**Background**

Hotels with few night staff lose a receptionist every time a guest asks for towels or a meal. We make indoor service robots, sell them through dealers, and need a self-driving room delivery robot. Staff load it and enter a room number. It rides the lift, calls the guest, hands over the order and returns to its dock. We plan 1,000 a year for five years.

**Goals**

- Two separately locked compartments, each for 10 kg and at least 15 litres. Only the called guest's compartment opens. It opens and shuts by itself and presses a hand with no more than 50 N.
- 1 m/s on the level. Fully loaded, it climbs an 8 degree ramp and holds there with its power lost.
- It keeps driving where the floor dips or rises 10 mm beneath it.
- 8 hours' work on a charge, and full again within 7 hours.
- A touchscreen for standing and seated guests.
- It detects people, walls and descending stairs.

**Constraints**

- At most 550 mm wide and deep, 1,350 mm high and 75 kg empty.
- A guest leaning on the screen's upper edge with 150 N, square to the screen, must not overturn it.
- A drink spilt over the top must not reach the electronics.
- Our existing dock has two sprung contacts, 163 and 188 mm above the floor, for 24 V packs at 10 A, and an infrared beacon.
- An emergency stop to IEC 60947-5-1. One person must be able to roll a dead robot away without tools.
- Dealers change battery and screen with hand tools, without dismantling the robot.
- Factory cost at most €4,000, with tooling spread over the five years.
- We have a sheet-metal shop and assembly benches. Our one hand welder can take ten small jobs a day. Plastic tooling is bought outside.

## Design

**What the ramp and the lean ask**

I budget 60 kg empty and check the loads with 65 kg, so 85 kg with cargo. On 8 degrees that weight pulls back with 85 × 9.81 × sin 8° = 116 N. Rolling resistance brings the thrust to about 135 N. The harder case is the lean. At the top edge of a raised screen, 1.2 m up, 150 N has a rearward part of 75 N, and the footprint may be only 550 mm deep. Mass therefore belongs at the bottom, and the support points belong at the rim.

**Two drawers, one above the other**

Side by side within 550 mm, two compartments would be only about 200 mm wide each once walls and slides are in. A cupboard with doors makes the guest reach 300 mm in at knee height, and its door swings into the corridor. I stack two drawers in a round tower 500 mm across, which can turn on the spot in a lift. Each box is 291 × 312 × 211 mm inside, 19 litres.

The slides are three-quarter extension, with 260 mm of travel. About 65 mm of the open lower box stays behind the face of the drawer above. Full-extension slides would cure that, but they cost more and put the load further out.

**Keeping the tyres on the floor**

Two 24 V hub motors with 170 mm tyres drive and steer, without gearboxes or belts. The ramp needs 135 × 0.085 / 2 = 5.7 N m from each, against 6 rated and 16 peak. At 120 rpm they give 1.07 m/s.

Four casters carry the rest of the weight. With rigidly mounted wheels, a 10 mm dip would leave the tyres hanging. A vertical slide for each motor would tend to cock under thrust. Instead both motors sit on one folded 5 mm steel frame, hinged 112 mm ahead of the axles and 48 mm up. It gives about 14 mm each way at the tyres, and sideways the robot stands on the full 380 mm track.

Two springs, 18.5 mm compressed at 5.6 N/mm, add 207 N to the frame's own weight, so the tyres press with about 290 N. Forward thrust adds 48/112 = 0.43 of itself. At a friction of 0.7 the limit is 0.7 × 290 / (1 − 0.7 × 0.43) = 290 N. In a 10 mm dip it is still about 180 N.

Each motor has an 8 N m brake that closes when power fails. Together they hold 16 / 0.085 = 188 N, against 116 N needed. A quarter-turn knob on the back releases both by cable.

**Standing up to a leaning guest**

The rear casters touch the floor 145 to 181 mm behind the centre, depending on how they have swivelled. I hang a fixed wheel 1.5 mm off the floor at 229 mm behind, and another 196 mm ahead. A leaned-on robot rocks back on to the rear wheel. I estimate that it then takes about 220 N on the screen's edge to overturn it, still to be tested. The battery's middle lies 50 mm ahead of the axles for the same reason.

**A frame that needs no welder**

A welded tube frame would take all of the welder's time. The frame is laser-cut plate joined by posts. It starts with a 10 mm steel chassis, thick enough to tap for M6 and M8 and heavy where weight helps. Above it stand two folded 4 mm steel decks, then four 20 × 20 aluminium uprights. Two identical folded aluminium bays bolt between the uprights and brace them. Only the drawer boxes are welded, because they must hold a spill: 2,000 a year, or nine a day over 220 days.

**Opening and locking**

Each box rides on two flat ball slides, rated at 25 kg a pair. A 0.25 N m gearmotor turns a belt pulley at 40 mm a turn, which gives 0.25 × 2π / 0.040 = 39 N and 100 mm/s. The current limit stops it at 42 N. A screw drive would not yield to a guest's push, but this spur gearing does. A sprung solenoid bolt holds each drawer shut without power. Its bevel lets a pushed drawer latch.

**A head that tilts about a point inside it**

The screen moves between 7 and 30 degrees. Hinged at its front edge, the lean would make 150 × 0.383 = 57 N m, or about 595 N on a lever with 97 mm of arm. With the pivot 70 mm ahead of the head's middle it makes 39 N m. With the head's weight, the actuator then feels about 420 N, and it locks itself up to 500 N. The front edge dips into a dish in the collar below.

The stand is 4 mm S355. The leg beside the actuator takes most of the pull: 430 N × 110 mm on a 28 × 4 section is about 90 MPa.

**Shells, and where the drink goes**

Over 5,000 robots, moulded shells earn their tools, because bosses, laps and wells come with them. Most are ABS. One side-panel mould serves both sides and one drawer-front mould serves both drawers. The body and base split front and rear, so that each half draws straight out.

The dish would otherwise collect a spilt drink. A gutter falls one degree from its lowest point to a 7 mm outlet, and a hose leads down beside the bays to just above the floor. The top plate roofs the upper drawer. The puddle ends up on the carpet, or on a hard floor where someone may slip. The hose must therefore end in a catch bottle that staff can empty, and that overflows to the floor when full instead of backing up the hose; room for it has to be found.

**Seeing, charging and wiring**

A lidar looks out of a slot 219 to 244 mm high, with a depth camera above it. Seven ultrasonic pairs and six floor sensors sit low in the base.

The electronics draw 3.2 A, and drives and brakes average 1.4 A. Eight hours take 37 Ah of the 45 Ah pack. The dock's 10 A, less the electronics, puts that back in 5.5 hours. Two nickel-plated brass bars meet its contacts.

Cables pass the decks in grommets or behind their rear edges. Most of those for the head and the buttons follow the rear uprights, with the data on one side and most of the power on the other. None moves with a drawer. Slack loops serve the wheel frame and the head.

**Building it and getting back in**

The chassis comes first, then the wheel frame, skirt, casters, decks, bays, top plate and head. The rear shells go on last. Four screws free the base's rear shell, and two more release the battery. Two screws from below free the head's face, which brings the screen along.

**Check against the brief**

- Payload and room: met, 10 kg on slides for 25 kg, and 19 litres a drawer against 15.
- Separate opening: met by two locks; the software must release only one at a time, and only while the other drawer is shut.
- Force on a hand: 42 N at the current limit; impact to be tested. On a trapped hand of 75 N/mm, 10 kg at 0.1 m/s can reach 0.1 × √(75,000 × 10) = 87 N, so the drawer must shut more slowly.
- Speed: met, 1.07 m/s against 1.
- Ramp: holding is met on brake torque. With ballast up to 75 kg, climbing takes 5.7 × 95 / 85 = 6.4 N m from each motor, over the rated 6 though far below the peak, so their heating is to be tested, and stronger motors fitted if they overheat. Holding needs a tyre friction of about 0.5, and rather more with ballast, so a wet polished ramp is a risk. Stronger springs must put more of the weight on the tyres; how much the casters can give up before the robot rocks too easily has to be worked out, and the hold tested in the wet.
- 10 mm dips and rises: met at the tyres, with 14 mm. The fixed anti-tip wheels may touch the floor there and scrub in a turn. Square steps are another matter: 20 mm is beyond the casters, and smaller ones are to be tested.
- Running and charging: 37 of 45 Ah and 5.5 hours by calculation; to be tested. A pack aged to 80% holds only 36 Ah, so it needs changing sooner.
- Screen for standing and seated guests: to be tested.
- Detection: to be tested. In reverse, stairs are covered only below 0.4 m/s, so the drive software must limit reverse travel to 0.35 m/s.
- Lift, guest calls and return: not shown; the software and a link to the lift have to be made and tried.
- Size: met, 500 mm across against 550 and about 1,200 mm high against 1,350 with the head raised.
- Mass: met by estimate before ballast, 60 to 65 kg against 75.
- 150 N lean: estimated limit 220 N; to be tested. A level push at the screen is worse, and about 100 N may overturn the robot. On the diagonal, where its support ends about 150 mm from the middle, 60 × 9.81 × 0.15 / 1.2 = 74 N is enough. The base needs ballast and four more anti-tip wheels, one on each diagonal, within 75 kg and 550 mm; how much has to be worked out for pushes from every side, and tested. The wheels in front and behind must not move out, or the tyres would hang at the foot of the ramp. The weight will cost motor torque on the ramp.
- Spill: to be tested. Beyond the drain and roof, little is sealed: the joints between head face and light rim, and between collar and body, need gaskets.
- Dock: met, with bars at 163 and 188 mm and an infrared receiver.
- Emergency stop: met by a bought button to the standard.
- Dead robot: with the brakes released by the knob, the hand pull needs about 135 − 116 = 19 N on the level. The knob's control will probably have to be built to order, and its turning effort worked out from the brakes' levers.
- Dealer service: met, six screws to the battery and two to lift off the face with its screen, which six more hold.
- Welding: 2,000 / 220 = 9.1 boxes a day against ten small jobs. Each has 1.4 m of watertight seam, so a timed trial must show that it counts as one; if not, the box needs shorter seams.
- Cost: not costed. Folded plate, the shared bays and moulds, hub motors and three-quarter slides serve it. Quotes, tooling and assembly time must be added up against the €4,000 before release.

**Not yet in the model that follows**

- Ballast and four more anti-tip wheels, stronger springs, catch bottle, gaskets at head and collar: these hold up its release.

design.py (build123d, millimetres) builds the pieces and their assembly, and ends with product, the parts list, where each made piece names the folder of its shop programs. Its other words: bodies: what moves as one, the first standing still; joins: how the copies of a body hold; joints: a tree, each at 0 in the pose drawn; stops: copies that meet at the end of a range; loops: pins that close a linkage; couples: gears, screws, belts and cables; rolls: how it runs on the floor; springs: their two ends; cables: drawn only; order: each copy with the way it comes from, and how far; show: about six seconds of the product at work; along: threaded on before the wire is fixed; carries: the load of its use; yearly: how many are made in a year; spec: the ratings, loads, sizes and flows of such a product; drives: what moves each axis; tools: tool points with their payload. Part 1 of 5:

FILE: design.py
"""Hotel room delivery robot: two hub motors, two belt-driven drawers and a tilting touchscreen head. The front is -y."""

import functools
import math

from build123d import *


# ---- Skin: all shells share the robot's upright axis and the floor as their datum
RADIUS = 250
WALL = 3
SEAM, LAP, LAP_WALL, LAP_PLAY = 0.4, 5, 1.4, 0.15
BASE_GAP = 1  # the base's side seams take up the scatter of the decks' folds and of both shells
RIB_INSET, RIB_T, BASE_RIBS, BODY_RIBS = 11, 1.2, (125, 215, 310), (675, 750, 825, 900, 975)
DRAFT = 1
BOSS_DRAFT = 0.5
SHUT_OFF = 3  # the lean of an opening's edge along which a mould's halves shut on each other
CORNER, TIGHT_CORNER = WALL / 2, 1  # inside radii; the smaller lies beside a seat, or where a full one would thicken the wall
SHRINK_SLOT = (5, 3.6)  # for M3; it points at the moulding's middle, which stays centred however much it shrinks
SKIRT_BOTTOM, SKIRT_KNEE, SKIRT_TOP = 32, 68, 100
SKIRT_RADIUS, SKIRT_FOOT, SKIRT_MOUTH = 248, 231, 229.5
SKIRT_SCREW_ANGLES, SKIRT_SCREW_Z, SKIRT_PAD = (46, 134, 226, 314), 77, 243.8
PORT_D, PORT_SINK, PORT_PITCH, PORT_Z, TRANSDUCER_D = 16, 19.5, 26, 84, 14
PORT_ANGLES, DOCK_ANGLE = (0, 30, 60, 150, 210, 300, 330), 180
SONAR_SIZE, SONAR_NOSE, SLEEVE_FLANGE = (46, 20, 10), 8, (19, 4)  # the housing, how far it lies behind its ports, and the sleeves' flanges
SONAR_EARS, SONAR_EAR_T = [(-28, 0), (28, 0)], 3  # its two ears are screwed down on bosses of the skirt
SKIRT_NOTCH_W, SKIRT_NOTCH_Z = 38, 44  # over the rear anti-tip wheel
PINHOLE_D, PINHOLE_ANGLES, PINHOLE_Z = 2.5, (347, 351.5), 64
RING_TOP, RING_FLANGE, RING_INNER, RING_SCREW_ANGLES, RING_SCREW_R = 109, 2.5, 237, (15, 165, 195, 345), 232
SLOT_FLOOR, SLOT_CEILING, SLOT_BACK = 219, 244, -55
LIDAR_Y, LIDAR_D, LIDAR_PLAY = -208, 54, 3
FILLER_T, FILLER_PLAY, FILLER_Y, FILLER_POSTS = 2, 1.2, (-190, -66), [(14, -160), (-14, -90)]
WINDOW_W, WINDOW_H, WINDOW_Z, WINDOW_T, WINDOW_SEAT, WINDOW_MARGIN, WINDOW_BEVEL = 166, 30, 291, 2, 246, 2, 58
APERTURE_X, APERTURE_D = (-40, -13, 36), 11
TRIM_BOTTOM, TRIM_TOP, TRIM_OUTER, TRIM_INNER, TRIM_SCREW_ANGLES, TRIM_SCREW_R = 326, 338, 249, 229, (55, 125, 235, 305), 235
TRIM_STEP_Z, TRIM_STEP = 333.5, 0.6
BODY_ROWS = [(300, 250, 250, 0), (465, 249, 248, 2), (630, 244, 241, 7), (795, 236, 229, 14), (960, 228, 218, 20), (1125, 224, 211, 22)]  # z, half width, half depth, swell of the corners
RIM_ARC = [(-260, 984), (0, 1025), (260, 1093)]  # y, z
ARCH = [(132, 325), (123, 417), (110, 487), (93, 554), (73, 610), (45, 640), (0, 650)]  # y, z of half a side panel
CROWN = 10  # the body shells' arches run straight on for this last stretch, so that they still lean over 3 degrees at the side seams
PANEL_WALL, PANEL_LAP, LAP_INSET = 2.6, 8, WALL + 0.3
SPEAKER_Z, SPEAKER_HOLES, GRILLE_W, GRILLE_H, GRILLE_PITCH, GRILLE_D = 432, 70, 110, 62, 5, 2.8
PANEL_POSTS, PANEL_POST_X, SPEAKER_X = [(-70, 440), (70, 440), (0, 600)], 224, 236
DRAWER_SPLIT, RECESS_W, RECESS_H, RECESS_R, RECESS_Y, RECESS_DRAFT = 666, 370, 566, 36, -155, 9
FRONT_W, FRONT_H, FRONT_R, FRONT_FACE, FRONT_WALL, FRONT_GAP = 338, 264, 20, -172, 2.5, 4
FRAME_BAR, FRAME_HEIGHT, FRAME_FLANGE, SPRUE_HOLE = 13, 10, 2.5, 10
GATE_POCKET = (8, 0.7)  # in the recess's floor, under each of the light frame's gates
CROSSBAR_SCREW_X, CROSSBAR_SCREW_Z, CROSSBAR_HOLE_D = (-135, -45, 45, 135), 656, 5
DRAWER_PITCH = FRONT_H + FRONT_GAP
COLLAR_T, COLLAR_PROUD, DISH_Z, DISH_SLOPE, DISH_SIZE = 3, 1, 1001, 0.19, (196, 190)
NICK_COUNT, NICK_D, NICK_DEPTH = 16, 6, 1.5  # round the collar's edge
NECK_W, NECK_Y, NECK_LIP, NECK_SLOPE = 172, (-99, 0), 5, 0.1  # its front lip stands 4 above the collar's front rim, its rear lip 25 clear of the lowered head
COLLAR_POSTS = [(x, y, length) for x in (-120, 120) for y, length in ((-114, 50), (96, 90))]  # x, y, spacer; their seats stand above the dish's floor
# A gutter leads from the dish's lowest point to a spigot beside the bays, and a hose from there to the floor behind the left wheel
GUTTER_W, GUTTER_START, DRAIN_AT, DRAIN_Z = 12, (0, -184, 964.5), (163, -128), 961.5
SPIGOT_D, SPIGOT_BORE, SPIGOT_Z, SPIGOT_GRIP = 10.4, 7, 943, 14
HOSE_D, HOSE_BORE, HOSE_BEND, HOSE_HOLE, HOSE_HOLDER_Z, OUTLET_AT = 13, 10, 40, 18, 125, (186, 118)
HOSE_WAY = [(*DRAIN_AT, SPIGOT_Z + SPIGOT_GRIP), (*DRAIN_AT, 288), (OUTLET_AT[0], -30, 270), (*OUTLET_AT, 238), (*OUTLET_AT, 42)]
PAD_W, PAD_H, PAD_Z, VENT_Z, VENT_PITCH, VENT_COUNT = 96, 164, 202, 218, 9, 7
CONTACT_PAD_Y, CONTACT_Z, CONTACT_SIZE, CONTACT_HOLES, MAIN_SWITCH_Z = 242, (163, 188), (80, 12, 8), 60, 135
TERMINAL_T, TERMINAL_REACH, TERMINAL_AXIS = 0.8, 16, 3
STOP_Z, POWER_Z, RELEASE_Z, STOP_D, POWER_D = 985, 790, 740, 22, 19
PULL_SEAT, PULL_SIZE, PULL_FLANGE, PULL_WALL, PULL_BARB = (0, 213, 920), (100, 34, 22), 4, 2, 0.6  # the grip by which the robot is rolled by hand
CLIFF_WINDOW = (20, 12)

# ---- Head: its pieces have their origin in the middle of the face
HEAD_SIZE, HEAD_FULLNESS = (205, 194), 3.2
HEAD_CENTRE, HEAD_RAISED, HEAD_FLAT = (0, -20, 1106), 30, 7
HEAD_WALL, FACE_EDGE, HEAD_RIM_BOTTOM, HEAD_BOTTOM, RIM_LEDGE = 2.5, -4, -11, -45, 13
BOWL_ROWS = [(0.5, HEAD_RIM_BOTTOM), (3, -19), (10, -28), (22, -37), (38, HEAD_BOTTOM)]  # inset, z
DIMPLE_ROWS, DIMPLE_COUNT, DIMPLE_D, DIMPLE_DEPTH = (9, 16, 23, 30), 120, 4, 0.8
SCREEN_SIZE, SCREEN_Y, SCREEN_SUNK, SCREEN_BEVEL, SCANNER_SIZE, SCANNER_Y = (223, 125), 5, 1.5, 8, (68, 48), -120
DOT_X, DOT_D = 127, 3  # each side of the scanner
BUMP_Y, BUMP_D, BUMP_H, LENS_D, LENS_HOLE = 114, 26, 11, 8, 8.2
NOTCH_W, NOTCH_H = 20, 10
RIM_SCREWS = [(x, y) for x in (-95, 95) for y in (-166, 166)] + [(-183, 0), (183, 0)]

# ---- Inside the head
PLATE_TOP, PLATE_T, PLATE_SIZE, PLATE_Y, PLATE_NOTCH, PLATE_WINDOW, PLATE_WINDOW_Y = -11, 4, (304, 256), -18, (220, -52), (84, 70), -10
PLATE_SCREWS = [(x, y) for x in (-140, 140) for y in (-100, 100)]
SCREEN_SCREWS = [(x, SCREEN_Y + side * y) for x, y in ((-124, 45), (0, 76), (124, 45)) for side in (-1, 1)]
SCREEN_HOLE = 3.8  # in its ears, wide enough for the face's shrinkage; the window centres it
BEZEL_SIZE, SCREEN_BACK, SCREEN_PLAY, GASKET_T, GASKET_CORNER = (235, 139, 6.5), -10.5, 0.5, 1.5, 2  # the screen hangs on the face, and squeezes its gasket by a third
FACE_LIP, FACE_SEAT, FACE_SCREWS = -6, -12, [(-130, 148), (130, 148)]  # a driver reaches these from below with the head raised
HOOK_Y, HOOK_W, HOOK_T, HOOK_ROOT, HOOK_BARB, HOOK_RAMP, HOOK_PLAY = -126, 16, 1.2, -7, 0.7, 0.4, 0.1  # each hook goes on with 12 N, and off over its ramp with 50 N
TABLET_SIZE, TABLET_Y, TABLET_Z = (100, 72), 35, -33  # Pico-ITX
TABLET_SCREWS = [(x, TABLET_Y + y) for x in (-46, 46) for y in (-32, 32)]
PIVOT_IN_HEAD, LEVER, LEVER_LEAN = (-70, -27.5), 100, 15  # this lever turns the actuator's 40 mm into the whole tilt
YOKE_T, YOKE_HALF, YOKE_SPINE, YOKE_EDGE, LEVER_ROOT = 3, 56, (-90, 105), -40, (-56, -24)
YOKE_BOLTS, BAR_SCREWS = [(-30, 93), (30, 93)], [(x, PIVOT_IN_HEAD[0]) for x in (-38, 38)]
SHELL_OPENING_W, SHELL_OPENING_Y = 172, (-122, -14)

# ---- Running gear
CHASSIS_R, CHASSIS_T, CHASSIS_TOP = 240, 10, 100
SONAR_NOTCH, BUS_SLOT, BUS_SLOT_Y, BUS_HOLE, BUS_DROPS = (52, 13), (20, 70), -130, 24, [(-122, 126), (122, 126)]
BRACKET_T, BRACKET_W, BRACKET_SCREW_R, BRACKET_EDGE = 3, 16, (216, 226), 7
WHEEL_D, WHEEL_W, TRACK, AXLE_D, AXLE_FLATS = 170, 45, 380, 16, 14
BRAKE_D, BRAKE_W = 84, 16
# A quarter turn of the freewheel knob on the back draws two Bowden cables by 24, and these lift both brakes without power
BRAKE_LEVER, BRAKE_LEVER_T, BRAKE_LEVER_LEAN, BRAKE_LEVER_SWING, BRAKE_RING_D, ABUTMENT, ABUTMENT_W = 80, 3, 50, 22, 72, 62, 10
FREEWHEEL_Z, FREEWHEEL_SIZE, FREEWHEEL_HOLES, FREEWHEEL_TURN, DIAL_D, DRUM_D, DRUM_AT = 860, (70, 56, 28), [(-22, 0), (22, 0)], 90, 44, 30, 15
BOWDEN_D, WIRE_D, BOWDEN_BEND, BOWDEN_AT, BOWDEN_HOLE, BOWDEN_BORE = 5, 1.5, 45, [(-171, 137), (171, 137)], 12, 7
# Both motors sit on one trailing frame, so that the robot stands sideways on the wheels' whole track
SWING_T, SWING_HALF, SWING_FRONT, SWING_BACK, SWING_EAR = 5, 125, -126, 28, 60
SWING_Y, SWING_Z, SWING_RANGE, SWING_HOLE = -112, 48, (-7, 7.4), 8.1
SWING_PIN_D, SWING_SHOULDER, SWING_BUSH, SWING_PLAY = 10, 10, (12, 9, 18, 1), 0.5  # the bush: seat, length, flange across and thick
HANGER_T, HANGER_W, HANGER_FOOT, HANGER_BOLTS, HANGER_SET, EAR_R = 5, 44, 36, [(24, -12), (24, 12)], 3, 13
CARRIER_X, CARRIER_SIZE, CAP_T, CAP_GAP, CAP_HOLES = 135, (30, 52, 30), 10, 0.5, 36
BUFFER_AT, BUFFER_SIZE, BUFFER_SHOULDER, BUFFER_SLOT = [(-80, -32), (80, -32)], (22, 9.5, 10), 50, (18, 12)
POST_D, POST_LENGTH, POST_LEAD = 22, 12, 2
# 5.6 N/mm: with their own weight the two tyres press on the floor with 290 N, and driving forward adds 0.43 of the thrust; the casters carry 350 N
SPRING_WIRE, SPRING_D, SPRING_COILS, SPRING_FREE = 3.2, 30, 10, 105
CASTER_AT, CASTER_D, CASTER_TRAIL, CASTER_HOLES = [(x, y) for y in (-163, 163) for x in (-68, 68)], 63, 18, 42  # as far out as they can swivel
# Between each pair of casters a fixed anti-tip wheel hangs just off the floor. With them it takes 220 N on the head's rear edge to overturn the robot,
# and 290 N on the edge of a loaded open drawer
TIP_WHEELS, TIP_GAP, TIP_W, TIP_SHOULDER = {"Front": (-196, 63), "Rear": (229, 40)}, 1.5, 19, 20  # each wheel's y and diameter
TIP_T, TIP_FOOT_Y, TIP_FOOT_W, TIP_FOOT_END, TIP_BOLTS, TIP_EAR_R = 5, 198, 44, -24, [(-15, -14), (-15, 14)], 11
# The depth camera finds a stair from 0.65 m, twice the braking distance; these sensors back it up below 0.4 m/s, and in reverse.
# From that speed the loaded robot stops in 60, with 50 ms for bus and brakes. Four look straight down, 68 ahead of the front casters and 115 ahead of the tyres;
# two look back and down through the base, at the floor 150 behind the rear casters and outside the tyres' track
CLIFF_ANGLES, CLIFF_R, CLIFF_SIZE, CLIFF_HOLES = (302, 348, 12, 58), 218, (30, 14, 12), [(-11, 0), (11, 0)]
REAR_CLIFF_ANGLES, CLIFF_LEAN, CLIFF_BEND_R, CLIFF_REACH, CLIFF_FOOT, CLIFF_BOLTS = (213, 147), 50, 193, 50, (32, 23), [(-9, 15), (9, 15)]
BATTERY_SIZE, BATTERY_BACK, BATTERY_PLAY, BATTERY_EAR = (160, 240, 78), 70, 1, (92, 28)  # its middle lies ahead of the axle, against a lean on the head; the ears' screws: x, and height over the pack's foot
BATTERY_SOCKETS, BATTERY_SOCKET_Z = {"power": 66, "switch": 34, "gauge": -34}, 24
MAT_T, FOAM_T = 1, 8
TRAY_T, TRAY_FLOOR, TRAY_FRONT, TRAY_FLANGE, TRAY_SCREWS = 1.5, 110, -176, 17, [(x, y) for x in (-92, 92) for y in (-150, 40)]  # its floor lies above the light ring

# ---- Decks and tower
DECK_Z, DECK_T, DECK_R = 195, 4, 236
UPPER_Z, UPPER_T, UPPER_R = TRIM_BOTTOM, DECK_T, 243
TAB_X, TAB_Y, TAB_W, LOW_TAB_Z, HIGH_TAB_Z = 112, 196, 24, 176, 300
FRONT_TAB_X, FRONT_TAB_Y = 216, -90  # outboard of the wheels, where a driver comes in from the rear
BODY_TABS = [(55, TAB_Y, 358), (100, 186, 903)]  # x, y, z of the rear shell's screws
HEX_AF, STUD_LENGTH = 19, 15
STANDOFF_AT = [(side * x, y) for x, y in ((135, -150), (136, -62), (150, 135)) for side in (-1, 1)]
PILLAR_AT = [(-136, -40), (136, -40), *STANDOFF_AT[4:]]
GROMMET_AT, GROMMET_HOLE, GROMMET_BORE = [(-112, 140), (112, 140)], 40, 34
LIDAR_HOLES, CAMERA_BACK, CAMERA_HOLES, LENS_PROUD = 43, -210, 45, 7
FAN_Z, FAN_SIZE, FAN_HOLES = 242, 60, 50
UNITS = {"Computer": (120, 124, 48), "Wheel driver": (92, 122, 30), "Inertial sensor": (36, 44, 14), "Router": (56, 80, 24)}
ON_DECK = {"Computer": (-62, 24), "Wheel driver": (54, 24), "Inertial sensor": (-204, -30)}
EAR_T, EAR_LENGTH, EAR_HOLE = 2, 14, 8  # the units' mounting flanges
POWER_BOARD_AT, POWER_BOARD_SIZE, MIDDLE_POST_X = (0, 144), (170, 82), 6
BACK_T, BACK_Y, BACK_Z, BACK_HEIGHT, BACK_SCREW_Y, BACK_SCREW_Z = 2, 161, 525, 144, 139, (528, 584)  # the board plate behind the lower drawer
DRAWER_BOARD_AT, DRAWER_BOARD_SIZE, ROUTER_AT = (40, 0), (130, 90), (-70, 0)  # on that plate, whose y points down
BOARD_T, BOARD_MARGIN, BOARD_CORNER, BOARD_STANDOFF = 1.6, 5, 3, 12
POWER_PLUGS = {  # the middle of each keyed socket on its board
    "battery": (77, 18), "wheels": (24, 10), "charger": (16, 33), "drawer power": (-4, -34), "left brake": (-17, -34), "right brake": (-28, -34),
    "wheel stop": (-42, -35), "release": (-56, -35), "stop": (-68, -34), "drawer logic": (-77, -19), "computer": (-77, -1), "sensors": (-79, 16),
    "serial": (-68, 35), "gauge": (-57, 35), "router": (-44, 35), "head": (-32, 35), "fan": (-20, 35),
}
DRAWER_PLUGS = {
    "lower lock": (-46, 37), "lower shut": (-32, 38), "lower open": (-18, 38), "base lights": (-4, 38), "power": (10, 37), "lower motor": (36, 38),
    "upper lock": (-58, 22), "upper shut": (-58, 8), "upper open": (-58, -6), "logic": (-58, -22),
    "upper motor": (58, 18), "actuator": (58, -12), "CAN": (-36, -38), "frame lights": (40, -38),
}
SOCKET_PROUD = 4
SOCKETS = {  # unit: {socket: (the way it faces, its place along that wall, its height)}
    "Computer": {name: ("-x", 13.5 * k - 42, (12, 34)[k % 2]) for k, name in enumerate(("lidar", "CAN", "camera", "network", "inertial", "serial", "button", "power"))},
    "Wheel driver": {name: ("+x", 19 * k - 45, 15) for k, name in enumerate(("CAN in", "CAN out", "stop", "right motor", "left motor", "power"))},
    "Router": {"head": ("-x", -24, 12), "computer": ("-x", 0, 12), "power": ("-x", 24, 12)},
    "Inertial sensor": {"USB": ("+y", 0, 8)},
}
PROFILE, UPRIGHT_AT = 20, [(x, y) for y in (-100, 100) for x in (-164, 164)]
TOP_Z, TOP_T, TOP_Y, ROOF_W, ROOF_BACK, ROOF_LIP = 925, 4, (-142, 112), 300, 160, 14  # the top plate roofs the upper drawer, and its lip keeps drips out of it
STAND_T, STAND_HALF, STAND_W, STAND_BOLTS = 4, 70, 28, [(x, y) for x in (-54, 54) for y in (-22, 22)]
PIVOT_D, PIVOT_SEAT, PIVOT_SHOULDER, PIVOT_SHIM, PIN_D, PIN_GROOVE, CLEVIS_D = 8, 11, 10, 1.4, 6, 5, 14  # the shims take up the folds' scatter
ACTUATOR_LENGTH, ANCHOR_T, ANCHOR_BOLTS = 165, 3, [(-26, -10), (-26, 10)]
CLIP_AXIS, CLIP_LANE, WALL_CLIP_AT, TOP_CLIP_AT = 7, 6, (130, 88), (24, -14)  # cables lie side by side in their clips
HOLDER_HEIGHT, HOLDER_Y, MOTOR_CABLE_D = 30, 80, 7

# ---- Bays and drawers: heights count from the bay's floor
BAY_Z = (404, 404 + DRAWER_PITCH)
BAY_T, BAY_HALF, BAY_HEIGHT, BAY_BACK, BAY_TAIL = 2, 152, 250, 150, 204
BAY_BOLT_Z, FRAME_SCREW_X, FRAME_SCREW_Z, BAY_LIP = (36, 216), 163, (48, 208), (288, 22)
OPENING_HALF, OPENING_Z = 151, (3, 236)
SLIDE_X, SLIDE_H, SLIDE_Y, TRAVEL = 100, 12.7, (-150, 200), 260
SLIDE_SCREW_Y, RAIL_SCREW_Y, TIE_SCREW_Y = (-125, 25, 175), (-115, 30), (166, 184)  # the box's screws come out with the open drawer
BOX_T, BOX_HALF, BOX_Y, BOX_HEIGHT = 1.5, 147, (-160, 155), 213
TIE_T, TIE_Y, TIE_NOTCH = 3, (157, 192), (24, 168)
FRONT_SCREWS, FRONT_HOLE = [(x, z) for x in (-115, 115) for z in (-80, 80)], 6  # the front is set to even gaps in these holes
PULLEY_Y, IDLER_Y, PULLEY_D, BELT_T, BELT_W, BELT_Z = 180, -135, 12.2, 1, 6, 3  # GT2, 20 teeth
GEARBOX_D, GEARBOX_OFFSET, GEARBOX_PCD, GEARBOX_BOSS, MOTOR_LENGTH = 37, 7, 31, 12, 60
MOTOR_SCREWS = [(GEARBOX_PCD / 2 * math.cos(math.radians(a)), PULLEY_Y + GEARBOX_OFFSET + GEARBOX_PCD / 2 * math.sin(math.radians(a))) for a in (30, 150, 210, 330)]
BELT_TAKE_UP = 5
CLAMP_Y, CLAMP_SCREW_X, SENSOR_X = 160, (13, 22), 35
LOCK_AT, LOCK_D, LOCK_EYE, LOCK_HOLES, LOCK_STROKE = (-55, 178), 8, 11, 22, 10
LEAD_HOLE, LEAD_X, FLOOR_CLIP_Y = 16, 58, 30  # the leads pass with their plugs on
FRAME_LEAD, FRAME_LEAD_SLOT = (178, DRAWER_SPLIT), (7, 12)

# ---- Fasteners: metal on metal goes in with medium threadlocker. Screws that pass through plastic have a dry nylon patch instead:
#      M3 at 0.3 N m and M4 at 0.5 N m, and full torque where a sleeve takes the clamp
CLEAR = {3: 3.4, 4: 4.5, 5: 5.5, 6: 6.6, 8: 9}
PILOT = {2.9: 2.3, 3.5: 2.8, 4.2: 3.3}
CLINCH = {4: (5.4, 7.9)}  # shank, body
STANDOFF_D, INSERT_D = 4.2, {3: 4, 4: 5}
WASHER = {4: (9, 4.3, 0.8), 10: (20, 10.5, 2)}  # across, bore, thick
SKIRT_SINK, CONTACT_SINK = 6.72, 8.96  # heads of ISO 10642 M3 and M4
PITCH = {3: 0.5, 4: 0.7, 5: 0.8, 6: 1, 8: 1.25}
TAP_DRILL = {3: 2.5, 4: 3.3, 5: 4.2, 6: 5, 8: 6.8}
THREAD_DEPTH, DRILL_DEPTH = 16, 21
FRAME_HOLE, FRAME_SLEEVE, CONTACT_SLEEVE = 8, (CLEAR[4], 6, FRAME_FLANGE + WALL, 12, 0.8), (CLEAR[4], 7, WALL, 12, 1.5)  # sleeves: bore, barrel, its length, flange across and thick

X, Y, Z = Vector(1, 0, 0), Vector(0, 1, 0), Vector(0, 0, 1)
ON_FOOT = (Align.CENTER, Align.CENTER, Align.MIN)
HANGING = (Align.CENTER, Align.CENTER, Align.MAX)
HEAD = Location(HEAD_CENTRE, (HEAD_RAISED, 0, 0))
PIVOT = (HEAD * Pos(0, *PIVOT_IN_HEAD)).position
YOKE_TOP = PLATE_TOP - PLATE_T
LEVER_X = YOKE_HALF + YOKE_T / 2
LEVER_PIN = PIVOT + Vector(LEVER_X, LEVER * math.sin(math.radians(LEVER_LEAN)), -LEVER * math.cos(math.radians(LEVER_LEAN)))
ANCHOR_PIN = LEVER_PIN + Y * ACTUATOR_LENGTH
AXLE_Z = WHEEL_D / 2
CAP_SIZE, SWING_TOP, HANGER_X = (*CARRIER_SIZE[:2], CAP_T), AXLE_Z - AXLE_FLATS / 2 - CAP_T, SWING_HALF + SWING_PLAY + SWING_BUSH[3]
CARRIER_TOP = SWING_TOP + CAP_T + CAP_GAP + CARRIER_SIZE[2]
CHASSIS_Z, DECK_TOP, UPPER_TOP, TOP_TOP = CHASSIS_TOP - CHASSIS_T, DECK_Z + DECK_T, UPPER_Z + UPPER_T, TOP_Z + TOP_T
BATTERY_Z, TRAY_BACK = TRAY_FLOOR + MAT_T, BATTERY_BACK - EAR_T
STANDOFF_LENGTH, PILLAR_LENGTH, UPRIGHT_LENGTH, SPRING_FITTED = DECK_Z - CHASSIS_TOP, UPPER_Z - DECK_TOP, TOP_Z - UPPER_TOP, DECK_Z - CARRIER_TOP
FRONT_Z = DRAWER_SPLIT - DRAWER_PITCH / 2 - BAY_Z[0]
BAY_FRONT, FRONT_DEPTH = RECESS_Y + WALL, BOX_Y[0] - FRONT_FACE
BASE_SEAM, BODY_SEAM = (RING_TOP, TRIM_BOTTOM - SEAM), (ARCH[-1][1], RIM_ARC[1][1] - 1)
CROSSBAR_HOLE = (0, RECESS_Y, (BAY_Z[0] + OPENING_Z[1] + BAY_Z[1] + OPENING_Z[0]) / 2)
SCREEN_WINDOW, SCREEN_SEAT, HOOK_X = [size + 2 * SCREEN_PLAY for size in SCREEN_SIZE], SCREEN_BACK + EAR_T, PLATE_NOTCH[0] / 2 - HOOK_PLAY
BRAKE_LEVER_AT = -(WHEEL_W + BRAKE_W + 1) / 2
SONAR_MIDDLE, SONAR_SEAT = SKIRT_RADIUS - SONAR_NOSE - SONAR_SIZE[2] / 2, PORT_Z - SONAR_SIZE[1] / 2
CLIFF_LEG = Pos(0, 0, 2 * BRACKET_T) * Rot(-CLIFF_LEAN, 0, 0) * Pos(0, -CLIFF_REACH, -2 * BRACKET_T)  # where a rear sensor sits on its bracket


# ======================================================================== Features that many pieces share

def facing(point, way):
    """The place at point whose z axis points along way."""
    way = Vector(way)
    return Plane(point, x_dir=Y if abs(way.X) > 0.999 else (X - way * way.dot(X)), z_dir=way).location


def bearing(angle, r=0, z=0):
    """A place turned by angle about the robot's axis, r out from it; 0 is straight ahead."""
    return Rot(0, 0, angle) * Pos(0, -r, z)


def square(pitch):
    return [(x, y) for x in (-pitch / 2, pitch / 2) for y in (-pitch / 2, pitch / 2)]


def corners(size, margin, centre=(0, 0)):
    return [(centre[0] + i * (size[0] / 2 - margin), centre[1] + j * (size[1] / 2 - margin)) for i in (-1, 1) for j in (-1, 1)]


def block(xs, ys, zs):
    return Solid.make_box(xs[1] - xs[0], ys[1] - ys[0], zs[1] - zs[0], Plane((xs[0], ys[0], zs[0])))


def rod(point, way, d, length, draft=0):
    """A round pin or boss from point along way, growing by its draft."""
    plane = Plane(facing(point, way))
    if not draft:
        return Solid.make_cylinder(d / 2, length, plane)
    return Solid.make_cone(d / 2, d / 2 + length * math.tan(math.radians(draft)), length, plane)


def drafted(plane, w, h, r, depth, draft):
    """A rounded rectangle on plane that grows by its draft over depth."""
    grow = depth * math.tan(math.radians(draft))
    with BuildPart() as pad:
        for offset, more in ((0, 0), (depth, grow)):
            with BuildSketch(plane.offset(offset)):
                RectangleRounded(w + 2 * more, h + 2 * more, r + more)
        loft(ruled=True)
    return pad.part


def blunt(solid, way, r=CORNER):
    """The solid with the rim of its end along way rounded."""
    with BuildPart() as rounded:
        add(solid)
        fillet(rounded.faces().sort_by(Axis((0, 0, 0), way))[-1].edges(), r)
    return rounded.part


def turned(*profile):
    """The solid of revolution about z with these corners (r, z)."""
    with BuildPart() as ring:
        with BuildSketch(Plane.XZ):
            Polygon(*profile, align=None)
        revolve(axis=Axis.Z)
    return ring.part


def flange(root, out, up, width, height, t, r=0):
    """A right-angle bend of inside radius t, and its leg. root: the middle of the sheet's edge on the inside of the bend; height counts from there."""
    out, up = Vector(out), Vector(up)
    with BuildPart() as leg:
        with BuildSketch(Plane(root, x_dir=out, z_dir=out.cross(up))):
            with Locations((0, t)):
                Circle(2 * t)
                Circle(t, mode=Mode.SUBTRACT)
                Rectangle(2 * t, 2 * t, align=(Align.MIN, Align.MAX), mode=Mode.INTERSECT)
        extrude(amount=width / 2, both=True)
        if height > t:
            with BuildSketch(Plane(Vector(root) + (out + up) * t, x_dir=up.cross(out), z_dir=out)) as face:
                Rectangle(width, height - t, align=(Align.CENTER, Align.MIN))
                if r:
                    fillet(face.vertices().group_by(Axis.Y)[-1], r)
            extrude(amount=t)
    return leg.part


def front_plane(y, z, x=0):
    """A sketch plane that faces the front, with x to the right and its own y upward."""
    return Plane((x, y, z), x_dir=X, z_dir=-Y)


# ======================================================================== The skin

def closed_curve(points):
    return Wire(Edge.make_spline(points, periodic=True, parameters=list(range(len(points) + 1))))


@functools.cache
def body(inset=0):
    """The tower's skin: round at the waist, a soft square at the rim."""
    sections = []
    for z, a, b, swell in BODY_ROWS:
        turns = [math.radians(95 + 10 * k) for k in range(36)]
        more = [swell * math.sin(2 * t) ** 2 - inset for t in turns]
        sections.append(closed_curve([Vector((a + m) * math.cos(t), (b + m) * math.sin(t), z) for t, m in zip(turns, more)]))
    return Solid.make_loft(sections)


def skin_y(x, z, inset=0):
    """How far behind the axis the tower's skin lies."""
    return max(point.Y for point, _ in body(inset).find_intersection_points(Axis((x, 0, z), Y)))


def skin_x(z):
    """Half the robot's width along its side seams."""
    return max(point.X for point, _ in body().find_intersection_points(Axis((0, 0, z), X))) if z > TRIM_TOP else RADIUS


def soft_square(size, inset, z):
    """The head's outline, a superellipse, drawn in by inset."""
    a, b, n = size[0] - inset, size[1] - inset, HEAD_FULLNESS
    turns = [math.radians(94.5 + 9 * k) for k in range(40)]
    reach = [(abs(math.cos(t) / a) ** n + abs(math.sin(t) / b) ** n) ** (-1 / n) for t in turns]
    return closed_curve([Vector(r * math.cos(t), r * math.sin(t), z) for t, r in zip(turns, reach)])


def head_loft(*rows, size=HEAD_SIZE):
    return Solid.make_loft([soft_square(size, inset, z) for inset, z in rows])


def under_rim(lift=0):
    """All that lies below the tower's sloping rim."""
    arc = [(y, z + lift) for y, z in RIM_ARC]
    with BuildPart() as below:
        with BuildSketch(Plane.YZ):
            with BuildLine():
                ThreePointArc(*arc)
                Polyline(arc[2], (arc[2][0], 0), (arc[0][0], 0), arc[0])
            make_face()
        extrude(amount=RADIUS + 40, both=True)
    return below.part


def arch(grow=0, crown=0):
    """The side panels' outline, through the whole width. With a crown, each flank ends in its tangent."""
    line = Edge.make_spline([Vector(0, y, z) for y, z in ARCH + [(-y, z) for y, z in ARCH[-2::-1]]])
    points = [line @ (k / 24) + (line % (k / 24)).cross(X) * grow for k in range(25)]
    with BuildPart() as prism:
        with BuildSketch(Plane.YZ):
            with BuildLine():
                curve = Spline(*[(p.Y, p.Z) for p in points], mode=Mode.PRIVATE if crown else Mode.ADD)
                if crown:
                    flank = curve.edge().trim(0, 0.5 - crown / curve.length)
                    end, way = flank @ 1, flank % 1
                    add([flank, Edge.make_line(end, end - way * end.X / way.X)])
                    mirror(about=Plane.YZ)
                Polyline(*[(p.Y, z) for p, z in ((points[-1], points[-1].Z), (points[-1], 0), (points[0], 0), (points[0], points[0].Z))])
            make_face()
        extrude(amount=RADIUS + 40, both=True)
    return prism.part


def half_space(side, gap=SEAM):
    """The room of the front (-1) or rear (1) shells."""
    return block((-400, 400), sorted((side * gap / 2, side * 400)), (0, 1300))


def seam_strip(low, high, *sections):
    """A strip up each side seam, through sections of y, outer inset, inner inset and what its ends fall short."""
    with BuildPart() as strips:
        for y, outer, inner, short in sections:
            heights = [low + short + (high - low - 2 * short) * k / 6 for k in range(7)]
            with BuildSketch(front_plane(y, 0)):
                with BuildLine():
                    a, b = [Spline(*[(skin_x(z) - inset, z) for z in heights]) for inset in (outer, inner)]
                    Line(a @ 0, b @ 0)
                    Line(a @ 1, b @ 1)
                make_face()
        loft(ruled=True)
        mirror(about=Plane.YZ)
    return strips.part


def seam_tongues(low, high):
    """A front shell's half of the lap."""
    return seam_strip(low + 2, high - 2, (-1, LAP_WALL + LAP_PLAY, WALL - 0.15, 0), (LAP, LAP_WALL + LAP_PLAY + 0.15, WALL - 0.3, 0.2))


def seam_rebates(low, high, gap=SEAM):
    """What a rear shell leaves free for the tongues."""
    return seam_strip(low + 1, high - 1, (-1, LAP_WALL - 0.1, WALL + 1, 0), (LAP + gap, LAP_WALL + 0.1, WALL + 1, 0.2))


def seam_ribs(mid_wall, heights, gap=SEAM):
    """Ribs of a rear shell. Their fingers reach behind the front shell, so that neither half can be pushed in.."""
    ribs = []
    for z in heights:
        x = skin_x(z)
        with BuildPart() as rib:
            add(drafted(Plane((x, -LAP, z), x_dir=X, z_dir=Y), 2 * RIB_INSET, RIB_T, 0.4, 80, BOSS_DRAFT))
            add(mid_wall, mode=Mode.INTERSECT)
            with BuildSketch(Plane.XY.offset(z)):
                Polygon((x, -LAP - 1), (x, LAP + gap + 0.2), (x - WALL - LAP_PLAY, LAP + gap + 0.2), (x - WALL - 0.7, -LAP - 1), align=None)
            extrude(amount=WALL, both=True, mode=Mode.SUBTRACT)
        ribs += [rib.part, rib.part.mirror(Plane.YZ)]
    return ribs


def screw_wells(places):
    """Outer bosses, wells and holes for the rear shells' M4 screws."""
    bosses = [rod(p, Y, 14.5, 70, BOSS_DRAFT) for p in places]
    wells = [rod(Vector(p) + Y * WALL, Y, 9.5, 70, BOSS_DRAFT) for p in places]
    holes = [rod(Vector(p) - Y, Y, CLEAR[4], WALL + 2) for p in places]
    return bosses, wells, holes


def skirt_bowl(inset=0):
    top, knee = SKIRT_RADIUS - inset, SKIRT_RADIUS - inset - (SKIRT_TOP - SKIRT_KNEE) * math.tan(math.radians(DRAFT))
    foot = (SKIRT_FOOT - inset * 0.6, SKIRT_BOTTOM + inset * 0.8)
    with BuildPart() as bowl:
        with BuildSketch(Plane.XZ):
            with BuildLine():
                side = Line((top, SKIRT_TOP), (knee, SKIRT_KNEE))
                TangentArc(side @ 1, foot, tangent=side % 1)
                Polyline(foot, (0, foot[1]), (0, SKIRT_TOP), side @ 0)
            make_face()
        revolve(axis=Axis.Z)
    return bowl.part


def sonar_seats():
    return [bearing(a, SONAR_MIDDLE, SONAR_SEAT) * Pos(ear) for a in (*PORT_ANGLES, DOCK_ANGLE) for ear in SONAR_EARS]


def skirt_notch():
    return drafted(Plane((0, SKIRT_FOOT + 5, SKIRT_NOTCH_Z), x_dir=X, z_dir=-Z), SKIRT_NOTCH_W, 30, 3, 20, 3)


def skirt_moulding():
    with BuildPart() as boss:  # with a rib to the wall
        add([rod((0, 0, 0), -Z, 7, 40, BOSS_DRAFT), drafted(Plane((0, -8, -1), x_dir=X, z_dir=-Z), 1.6, 12, 0.5, 39, BOSS_DRAFT)])
        add(rod((0, 0, 0), -Z, PILOT[3.5], 27, -BOSS_DRAFT), mode=Mode.SUBTRACT)
    with BuildPart() as skirt:
        add(skirt_bowl())
        add(skirt_bowl(WALL), mode=Mode.SUBTRACT)
        Cylinder(SKIRT_MOUTH, SKIRT_KNEE, align=ON_FOOT, mode=Mode.SUBTRACT)
        add(skirt_notch(), mode=Mode.SUBTRACT)
        # Flat pads for the brackets and bosses for the sensors
        pad = Pos(0, -SKIRT_PAD, SKIRT_SCREW_Z - 8) * Rot(0.6, 0, 0) * block((-10, 10), (-10, 0), (-20, 40))
        add([skirt_bowl(WALL / 2) & bearing(a) * pad for a in SKIRT_SCREW_ANGLES])
        add([skirt_bowl(WALL / 2) & seat * boss.part for seat in sonar_seats()])
    return skirt.part


def port_places():
    return [bearing(a, SKIRT_RADIUS, PORT_Z) * facing((x, 0, 0), -Y) for a in (*PORT_ANGLES, DOCK_ANGLE) for x in (-PORT_PITCH / 2, PORT_PITCH / 2)]


def pinhole_places():
    return [bearing(a, SKIRT_RADIUS, PINHOLE_Z) * facing((0, 0, 0), -Y) for a in PINHOLE_ANGLES]


def skirt_screw_places():
    face = SKIRT_RADIUS - (SKIRT_TOP - SKIRT_SCREW_Z) * math.tan(math.radians(DRAFT))
    return [bearing(a, face, SKIRT_SCREW_Z) * facing((0, 0, 0), -Y) for a in SKIRT_SCREW_ANGLES]


def make_skirt():
    with BuildPart() as skirt:
        add(skirt_moulding())
        with Locations(*port_places()):
            CounterSinkHole(PORT_D / 2, PORT_SINK / 2, 10, 90)
        with Locations(*pinhole_places()):
            Hole(PINHOLE_D / 2, 2 * WALL)
        with Locations(*skirt_screw_places()):
            CounterSinkHole(CLEAR[3] / 2, SKIRT_SINK / 2, 10, 90)
    return skirt.part


def make_base_light_ring():
    top, inner = RING_TOP - SEAM, RADIUS - WALL
    with BuildPart() as ring:
        add(turned((RADIUS, SKIRT_TOP), (RADIUS - 0.2, top), (inner + 0.2, top), (inner, SKIRT_TOP + RING_FLANGE), (RING_INNER + 0.1, SKIRT_TOP + RING_FLANGE), (RING_INNER, SKIRT_TOP)))
        fillet(ring.edges().filter_by(GeomType.CIRCLE).group_by(Axis.Z)[1].sort_by(SortBy.RADIUS)[-1], TIGHT_CORNER)
        with BuildSketch(Plane.XY.offset(SKIRT_TOP)):
            with Locations(*[bearing(a, RING_SCREW_R) for a in RING_SCREW_ANGLES]):
                with Locations((0, -3)):
                    SlotOverall(18, 12, rotation=90)
                SlotOverall(*SHRINK_SLOT, rotation=90, mode=Mode.SUBTRACT)
        extrude(amount=RING_FLANGE)
    return ring.part


def drum(inset=0):
    return rod((0, 0, RING_TOP - 40), Z, 2 * (RADIUS - inset), TRIM_BOTTOM - RING_TOP + 80).rotate(Axis.Z, 90)


def base_band():
    return block((-400, 400), (-400, 400), (RING_TOP, TRIM_BOTTOM - SEAM))


def lidar_slot(grow=0):
    """The lidar's slot, with draft in floor and ceiling."""
    mouth, back = -RADIUS - 10, SLOT_BACK + grow
    lean = (back - mouth) * math.tan(math.radians(0.6))
    with BuildPart() as slot:
        with BuildSketch(Plane.YZ) as section:
            Polygon((mouth, SLOT_FLOOR - grow), (back, SLOT_FLOOR - grow + lean), (back, SLOT_CEILING + grow - lean), (mouth, SLOT_CEILING + grow), align=None)
            fillet(section.vertices().group_by(Axis.X)[-1], 9 + grow)
        extrude(amount=RADIUS + 20, both=True)
    return slot.part


def window_pocket(grow=0):
    """The bevelled surround of the camera's window."""
    floor, slope = WINDOW_SEAT - grow, math.tan(math.radians(WINDOW_BEVEL))
    half, turn = WINDOW_H / 2 + WINDOW_MARGIN + grow / 3, math.degrees(math.asin((WINDOW_W - WINDOW_H) / 2 / WINDOW_SEAT))
    flank = [(half - 2 * slope, -2), (half + 9 * slope, 9)]
    ends = [Plane(bearing(side * turn, floor, WINDOW_Z).position, x_dir=Z, z_dir=bearing(side * turn).x_axis.direction) for side in (-1, 1)]
    with BuildPart() as pocket:
        with BuildSketch(ends[0]):
            Polygon(*flank, *[(-across, out) for across, out in flank[::-1]], align=None)
        revolve(axis=Axis.Z, revolution_arc=2 * turn)
        for side, end in zip((-1, 1), ends):
            with BuildSketch(end):
                Polygon((0, -2), *flank, (0, 9), align=None)
            revolve(axis=Axis(end.origin, end.y_dir * -side), revolution_arc=180)
        add(drum(RADIUS - floor), mode=Mode.SUBTRACT)
    return pocket.part


def way_half(y):
    """Half the width of the lidar's way at y."""
    return LIDAR_D / 2 + LIDAR_PLAY + (y - LIDAR_Y) * math.tan(math.radians(SHUT_OFF))


def lidar_way():
    """The lidar's hole runs on, widening, to the back of the slot, so that the shell draws forward off it.."""
    r, back, wall = way_half(LIDAR_Y), SLOT_BACK + 10, FILLER_Y[1]
    wide, ramp = way_half(back), SLOT_FLOOR + (wall + RADIUS) * math.tan(math.radians(SHUT_OFF))
    with BuildPart() as way:
        with BuildSketch(Plane.XY.offset(SLOT_FLOOR - 10)):
            Polygon((-r, LIDAR_Y), (r, LIDAR_Y), (wide, back), (-wide, back), align=None)
            with Locations((0, LIDAR_Y)):
                Circle(r)
        extrude(amount=SLOT_CEILING - SLOT_FLOOR + 20)
        with BuildSketch(Plane.YZ):
            Polygon((-RADIUS, SLOT_FLOOR), (wall, ramp), (wall, UPPER_Z), (-RADIUS, UPPER_Z), align=None)
        extrude(amount=RADIUS, both=True, mode=Mode.SUBTRACT)
    return way.part


def base_front_screw_points():
    return [(x, FRONT_TAB_Y, z) for z in (LOW_TAB_Z, HIGH_TAB_Z) for x in (-FRONT_TAB_X, FRONT_TAB_X)]


def base_front_forms():
    """The outside, and the room inside."""
    posts = base_front_screw_points()
    with BuildPart() as outer:
        add(drum())
        add([lidar_slot(), window_pocket()], mode=Mode.SUBTRACT)
    with BuildPart() as room:
        add(drum(WALL))
        add(lidar_slot(WALL), mode=Mode.SUBTRACT)
        fillet(room.edges(Select.NEW), CORNER)
        add(window_pocket(WALL), mode=Mode.SUBTRACT)
        add([rod(p, -Y, 8.4, 50, BOSS_DRAFT) for p in posts], mode=Mode.SUBTRACT)
        add([rod(Vector(p) + Y, -Y, PILOT[4.2], 35, -BOSS_DRAFT) & drum(WALL) for p in posts])
        add([drafted(front_plane(-230, WINDOW_Z), 104, 18, 8, 30, -DRAFT), lidar_way()])
    return outer.part, room.part


def make_base_front():
    outer, room = base_front_forms()
    with BuildPart() as shell:
        add(outer)
        add(room, mode=Mode.SUBTRACT)
        add(base_band() & half_space(-1, BASE_GAP), mode=Mode.INTERSECT)
        add(seam_tongues(*BASE_SEAM))
    return shell.part


def make_slot_filler():
    """It closes the slot's floor and back behind the lidar."""
    t, (front, back) = FILLER_T, FILLER_Y
    edge = [(way_half(y) - FILLER_PLAY, y) for y in (front, back - 2 * t)]
    with BuildPart() as filler:
        with BuildSketch():
            Polygon(*edge, *[(-x, y) for x, y in edge[::-1]], align=None)
            holes(LIDAR_D + LIDAR_PLAY, [(0, LIDAR_Y)])
            holes(CLEAR[3], FILLER_POSTS)
        extrude(amount=-t)
        add(flange((0, back - 2 * t, 0), Y, Z, 2 * edge[1][0], SLOT_CEILING - SLOT_FLOOR - 3.5, t, 2))
    return filler.part


def contact_screw_points():
    return [(x, CONTACT_PAD_Y, z) for z in CONTACT_Z for x in (-CONTACT_HOLES / 2, CONTACT_HOLES / 2)]


def cliff_bracket_places():
    return [bearing(a, CLIFF_BEND_R, CHASSIS_TOP) for a in REAR_CLIFF_ANGLES]


def cliff_window(bracket):
    """The opening where a rear cliff sensor's line of sight meets the base's wall."""
    eye = bracket * CLIFF_LEG
    gap = RADIUS - WALL / 2 - math.hypot(eye.position.X, eye.position.Y)
    middle = eye.position - eye.z_axis.direction * gap / math.sin(math.radians(CLIFF_LEAN))
    return drafted(Plane(facing(middle + Y * 12, -Y)), *CLIFF_WINDOW, 3, 24, BOSS_DRAFT)


def base_rear_forms():
    """The outside, and the room inside. The whole rear is."""
    pad = lambda grow: drafted(Plane((0, CONTACT_PAD_Y - grow, PAD_Z), x_dir=X, z_dir=Y), PAD_W + 2 * grow, PAD_H + 2 * grow, 10 + grow, 20, 10)
    bosses, wells, holes = screw_wells([(x, TAB_Y, z) for x in (-TAB_X, TAB_X) for z in (LOW_TAB_Z, HIGH_TAB_Z)])
    with BuildPart() as outer:
        add(drum())
        add([blunt(pad(0), -Y), *wells], mode=Mode.SUBTRACT)
    with BuildPart() as room:
        add(drum(WALL))
        add([pad(WALL), *bosses], mode=Mode.SUBTRACT)
        fillet(room.edges(Select.NEW), CORNER)
        add(holes + [rod(Vector(p) + Y, -Y, CONTACT_SLEEVE[1] + 0.4, 8) for p in contact_screw_points()] + [seam_rebates(*BASE_SEAM, BASE_GAP)])
        add([cliff_window(bracket) for bracket in cliff_bracket_places()])
        with BuildSketch(front_plane(CONTACT_PAD_Y + 1, 0)):
            with Locations((0, MAIN_SWITCH_Z)):
                Rectangle(19.2, 12.9)
            with Locations(*[(x, VENT_Z + k * VENT_PITCH) for k in range(VENT_COUNT) for x in (-22, 22)]):
                SlotOverall(38, 4)
        extrude(amount=WALL + 2)
    return outer.part, room.part


def make_base_rear():
    outer, room = base_rear_forms()
    with BuildPart() as shell:
        add(outer)
        add(room, mode=Mode.SUBTRACT)
        add(base_band() & half_space(1, BASE_GAP), mode=Mode.INTERSECT)
        add(seam_ribs(drum(WALL - 1), BASE_RIBS, BASE_GAP))
    return shell.part


def make_camera_window():
    with BuildPart() as window:
        with BuildSketch(front_plane(-220, WINDOW_Z)):
            SlotOverall(WINDOW_W, WINDOW_H)
            with Locations(*[(x, 0) for x in APERTURE_X]):
                Circle(APERTURE_D / 2, mode=Mode.SUBTRACT)
        extrude(amount=40)
        add(drum(RADIUS - WINDOW_SEAT - WINDOW_T), mode=Mode.INTERSECT)
        add(drum(RADIUS - WINDOW_SEAT), mode=Mode.SUBTRACT)
    return window.part

def make_waist_trim():
    outer, top, shelf = TRIM_OUTER, TRIM_TOP - SEAM, UPPER_TOP + WALL
    with BuildPart() as trim:
        add(turned((outer, TRIM_BOTTOM), (outer - 0.1, TRIM_STEP_Z), (outer - 0.1 - TRIM_STEP, TRIM_STEP_Z), (outer - 0.2 - TRIM_STEP, top), (outer - 2.8, top), (outer - 2.9, shelf), (TRIM_INNER + 0.1, shelf), (TRIM_INNER, UPPER_TOP), (outer - 3.1, UPPER_TOP), (outer - 3, TRIM_BOTTOM)))
        # Lips that centre the body shells
        add(turned((246.5, top - 1), (246.3, top + 5), (244.9, top + 5), (244.6, shelf), (246.5, shelf)) & block((-170, 170), (-400, 400), (0, 400)))
        with BuildSketch(Plane.XY.offset(UPPER_TOP)):
            with Locations(*[bearing(a, TRIM_SCREW_R) for a in TRIM_SCREW_ANGLES]):
                SlotOverall(*SHRINK_SLOT, rotation=90)
        extrude(amount=WALL, mode=Mode.SUBTRACT)
    return trim.part


def recess(grow=0):
    more = grow * 0.8
    return drafted(front_plane(RECESS_Y + grow, DRAWER_SPLIT), RECESS_W + 2 * more, RECESS_H + 2 * more, RECESS_R + more, 110, RECESS_DRAFT)


def frame_screw_points(y):
    return [(x, y, floor + z) for floor in BAY_Z for z in FRAME_SCREW_Z for x in (-FRAME_SCREW_X, FRAME_SCREW_X)]


def body_cuts():
    """What both body shells leave out: the side panels, and all below the waist."""
    return [arch(crown=CROWN), block((-400, 400), (-400, 400), (0, TRIM_TOP))]


def body_front_forms():
    """The outside, and the room inside."""
    with BuildPart() as outer:
        add(body())
        add(blunt(recess(), Y, TIGHT_CORNER), mode=Mode.SUBTRACT)
        add([rod(p, Y, *GATE_POCKET, -DRAFT) for p in frame_gates()], mode=Mode.SUBTRACT)
    with BuildPart() as room:
        add(body(WALL))
        add(recess(WALL), mode=Mode.SUBTRACT)
        fillet(room.edges(Select.NEW), TIGHT_CORNER)
        with BuildSketch(front_plane(RECESS_Y + 10, 0)):
            with Locations(*[(0, floor + sum(OPENING_Z) / 2) for floor in BAY_Z]):
                RectangleRounded(2 * OPENING_HALF, OPENING_Z[1] - OPENING_Z[0], 4)
            with Locations(*[(x, z) for x, _, z in frame_screw_points(0)]):
                Circle(FRAME_HOLE / 2)
            with Locations(*[(x, CROSSBAR_SCREW_Z) for x in CROSSBAR_SCREW_X]):
                Circle(CROSSBAR_HOLE_D / 2)
            with Locations(FRAME_LEAD):
                RectangleRounded(*FRAME_LEAD_SLOT, 1)
        extrude(amount=15)
    return outer.part, room.part


def make_body_front():
    outer, room = body_front_forms()
    with BuildPart() as shell:
        add(outer)
        for cut in (room, *body_cuts()):
            add(cut, mode=Mode.SUBTRACT)
        add(under_rim() & half_space(-1), mode=Mode.INTERSECT)
        add(seam_tongues(*BODY_SEAM))
        with Locations(facing(CROSSBAR_HOLE, -Y)):
            Hole(SPRUE_HOLE / 2, 10)  # takes the sprue away
    return shell.part


@functools.cache
def button_seat(z):
    """The middle of the flat seat of a button on the back."""
    return Vector(0, round(skin_y(0, z) - 2, 1), z)


def body_screw_points():
    return [(side * x, y, z) for x, y, z in BODY_TABS for side in (-1, 1)]


def body_rear_forms():
    """The outside, and the room inside. The whole rear is."""
    bosses, wells, holes = screw_wells(body_screw_points())
    seats = [(button_seat(STOP_Z), 46), (button_seat(POWER_Z), 32), (button_seat(RELEASE_Z), 32)]
    grip, (width, height, _) = Plane(facing(PULL_SEAT, Y)), PULL_SIZE
    pad = lambda grow: drafted(grip.offset(-grow), *[size + 2 * (PULL_FLANGE + 1 + 0.7 * grow) for size in (width, height)], 9 + 0.7 * grow, 16, 20)
    with BuildPart() as outer:
        add(body())
        add(wells + [blunt(rod(p, Y, d, 10, 20), -Y) for p, d in seats] + [blunt(pad(0), -Y)], mode=Mode.SUBTRACT)
    with BuildPart() as room:
        add(body(WALL))
        add(bosses + [rod(p - Y * WALL, Y, d + 4, 10, 20) for p, d in seats] + [pad(WALL)], mode=Mode.SUBTRACT)
        fillet(room.edges(Select.NEW), CORNER)
        add(holes + [rod(button_seat(z) + Y, -Y, d + 0.3, 10) for z, d in ((STOP_Z, STOP_D), (RELEASE_Z, POWER_D))] + [seam_rebates(*BODY_SEAM)])
        add(rod(button_seat(FREEWHEEL_Z) + Y * 4, -Y, DIAL_D + 2, 11, SHUT_OFF))
        with BuildSketch(grip.offset(1)):
            RectangleRounded(width + 0.3, height + 0.3, 4)
        extrude(amount=-WALL - 2)
    return outer.part, room.part


def make_body_rear():
    outer, room = body_rear_forms()
    with BuildPart() as shell:
        add(outer)
        for cut in (room, *body_cuts()):
            add(cut, mode=Mode.SUBTRACT)
        add(under_rim() & half_space(1), mode=Mode.INTERSECT)
        add(seam_ribs(body(WALL - 1), BODY_RIBS))
        with Locations(facing(button_seat(POWER_Z), Y)):
            Hole((POWER_D + 0.2) / 2, 10)
    return shell.part


def side_panel_forms():
    """The outside, and the room inside. A lap all round the arch lies behind the body shells."""
    right = block((150, 300), (-200, 200), (TRIM_BOTTOM - 15, 700))
    posts = [(PANEL_POST_X, y, z) for y, z in PANEL_POSTS]
    ears = [(SPEAKER_X, y, SPEAKER_Z + z) for y, z in square(SPEAKER_HOLES)]
    with BuildPart() as outer:
        add(body() & (arch(-SEAM) & right))
        add(body(LAP_INSET) & right)
    with BuildPart() as room:
        add(body(PANEL_WALL) & (arch(-SEAM - PANEL_WALL) & right))
        add(body(LAP_INSET + 2) & right)
        add([rod(p, X, 9.5, 30, BOSS_DRAFT) for p in posts] + [rod(p, X, 6.4, 30, BOSS_DRAFT) for p in ears], mode=Mode.SUBTRACT)
        add([rod(Vector(p) - X, X, INSERT_D[4], 18 if p[1] == 0 else 13) for p in posts] + [rod(Vector(p) - X, X, PILOT[2.9], 9.5) for p in ears])
    return outer.part, room.part


def grille():
    """Staggered holes in a field with round ends."""
    rows, straight = range(-12, 13), (GRILLE_W - GRILLE_H) / 2
    grid = [((i + j % 2 / 2) * GRILLE_PITCH, j * GRILLE_PITCH * math.sqrt(3) / 2) for j in rows for i in rows]
    return [rod((240, y, SPEAKER_Z + z), X, GRILLE_D, 15) for y, z in grid if math.hypot(max(abs(y) - straight, 0), z) < GRILLE_H / 2]


def panel_outline():
    return arch(PANEL_LAP) & block((0, 400), (-400, 400), (TRIM_TOP, 1000))


def make_side_panel():
    outer, room = side_panel_forms()
    with BuildPart() as panel:
        add(outer)
        add(room, mode=Mode.SUBTRACT)
        add(panel_outline(), mode=Mode.INTERSECT)
        add(grille(), mode=Mode.SUBTRACT)
    return panel.part


def frame_bar(inset, floor, height):
    """The light frame's bar, drawn in by inset on both flanks."""
    plane, w, h, r = front_plane(RECESS_Y - floor, DRAWER_SPLIT), RECESS_W - 2, RECESS_H - 2, RECESS_R - 1
    inner = FRAME_BAR - inset
    return drafted(plane, w - 2 * inset, h - 2 * inset, r - inset, height, -3) - drafted(plane, w - 2 * inner, h - 2 * inner, r - inner, height, 3)


def frame_window():
    """Width, height and middle of the opening in the light frame's flange."""
    low, high = BAY_Z[0] + OPENING_Z[0], BAY_Z[1] + OPENING_Z[1]
    return 2 * OPENING_HALF + 2, high - low + 2, (low + high) / 2


def frame_gates():
    """On the back of the flange, in the middle of each edge of its opening."""
    width, height, middle = frame_window()
    return [(i * width / 2, RECESS_Y, middle + j * height / 2) for i, j in ((-1, 0), (1, 0), (0, -1), (0, 1))]


def make_light_frame():
    width, height, middle = frame_window()
    with BuildPart() as frame:
        add(frame_bar(0, 0, FRAME_HEIGHT))
        fillet(frame.edges().group_by(Axis.Y)[0], 3.5)
        with BuildSketch(front_plane(RECESS_Y, DRAWER_SPLIT)):
            RectangleRounded(RECESS_W - 2 * FRAME_BAR + 2, RECESS_H - 2 * FRAME_BAR + 2, RECESS_R - FRAME_BAR + 1)
            with Locations((0, middle - DRAWER_SPLIT)):
                RectangleRounded(width, height, 5, mode=Mode.SUBTRACT)
            with Locations(*[(x, z - DRAWER_SPLIT) for x, _, z in frame_screw_points(0)]):
                Circle(FRAME_HOLE / 2, mode=Mode.SUBTRACT)
        extrude(amount=FRAME_FLANGE)
        add(frame_bar(WALL, 0, FRAME_HEIGHT - WALL), mode=Mode.SUBTRACT)
    return frame.part
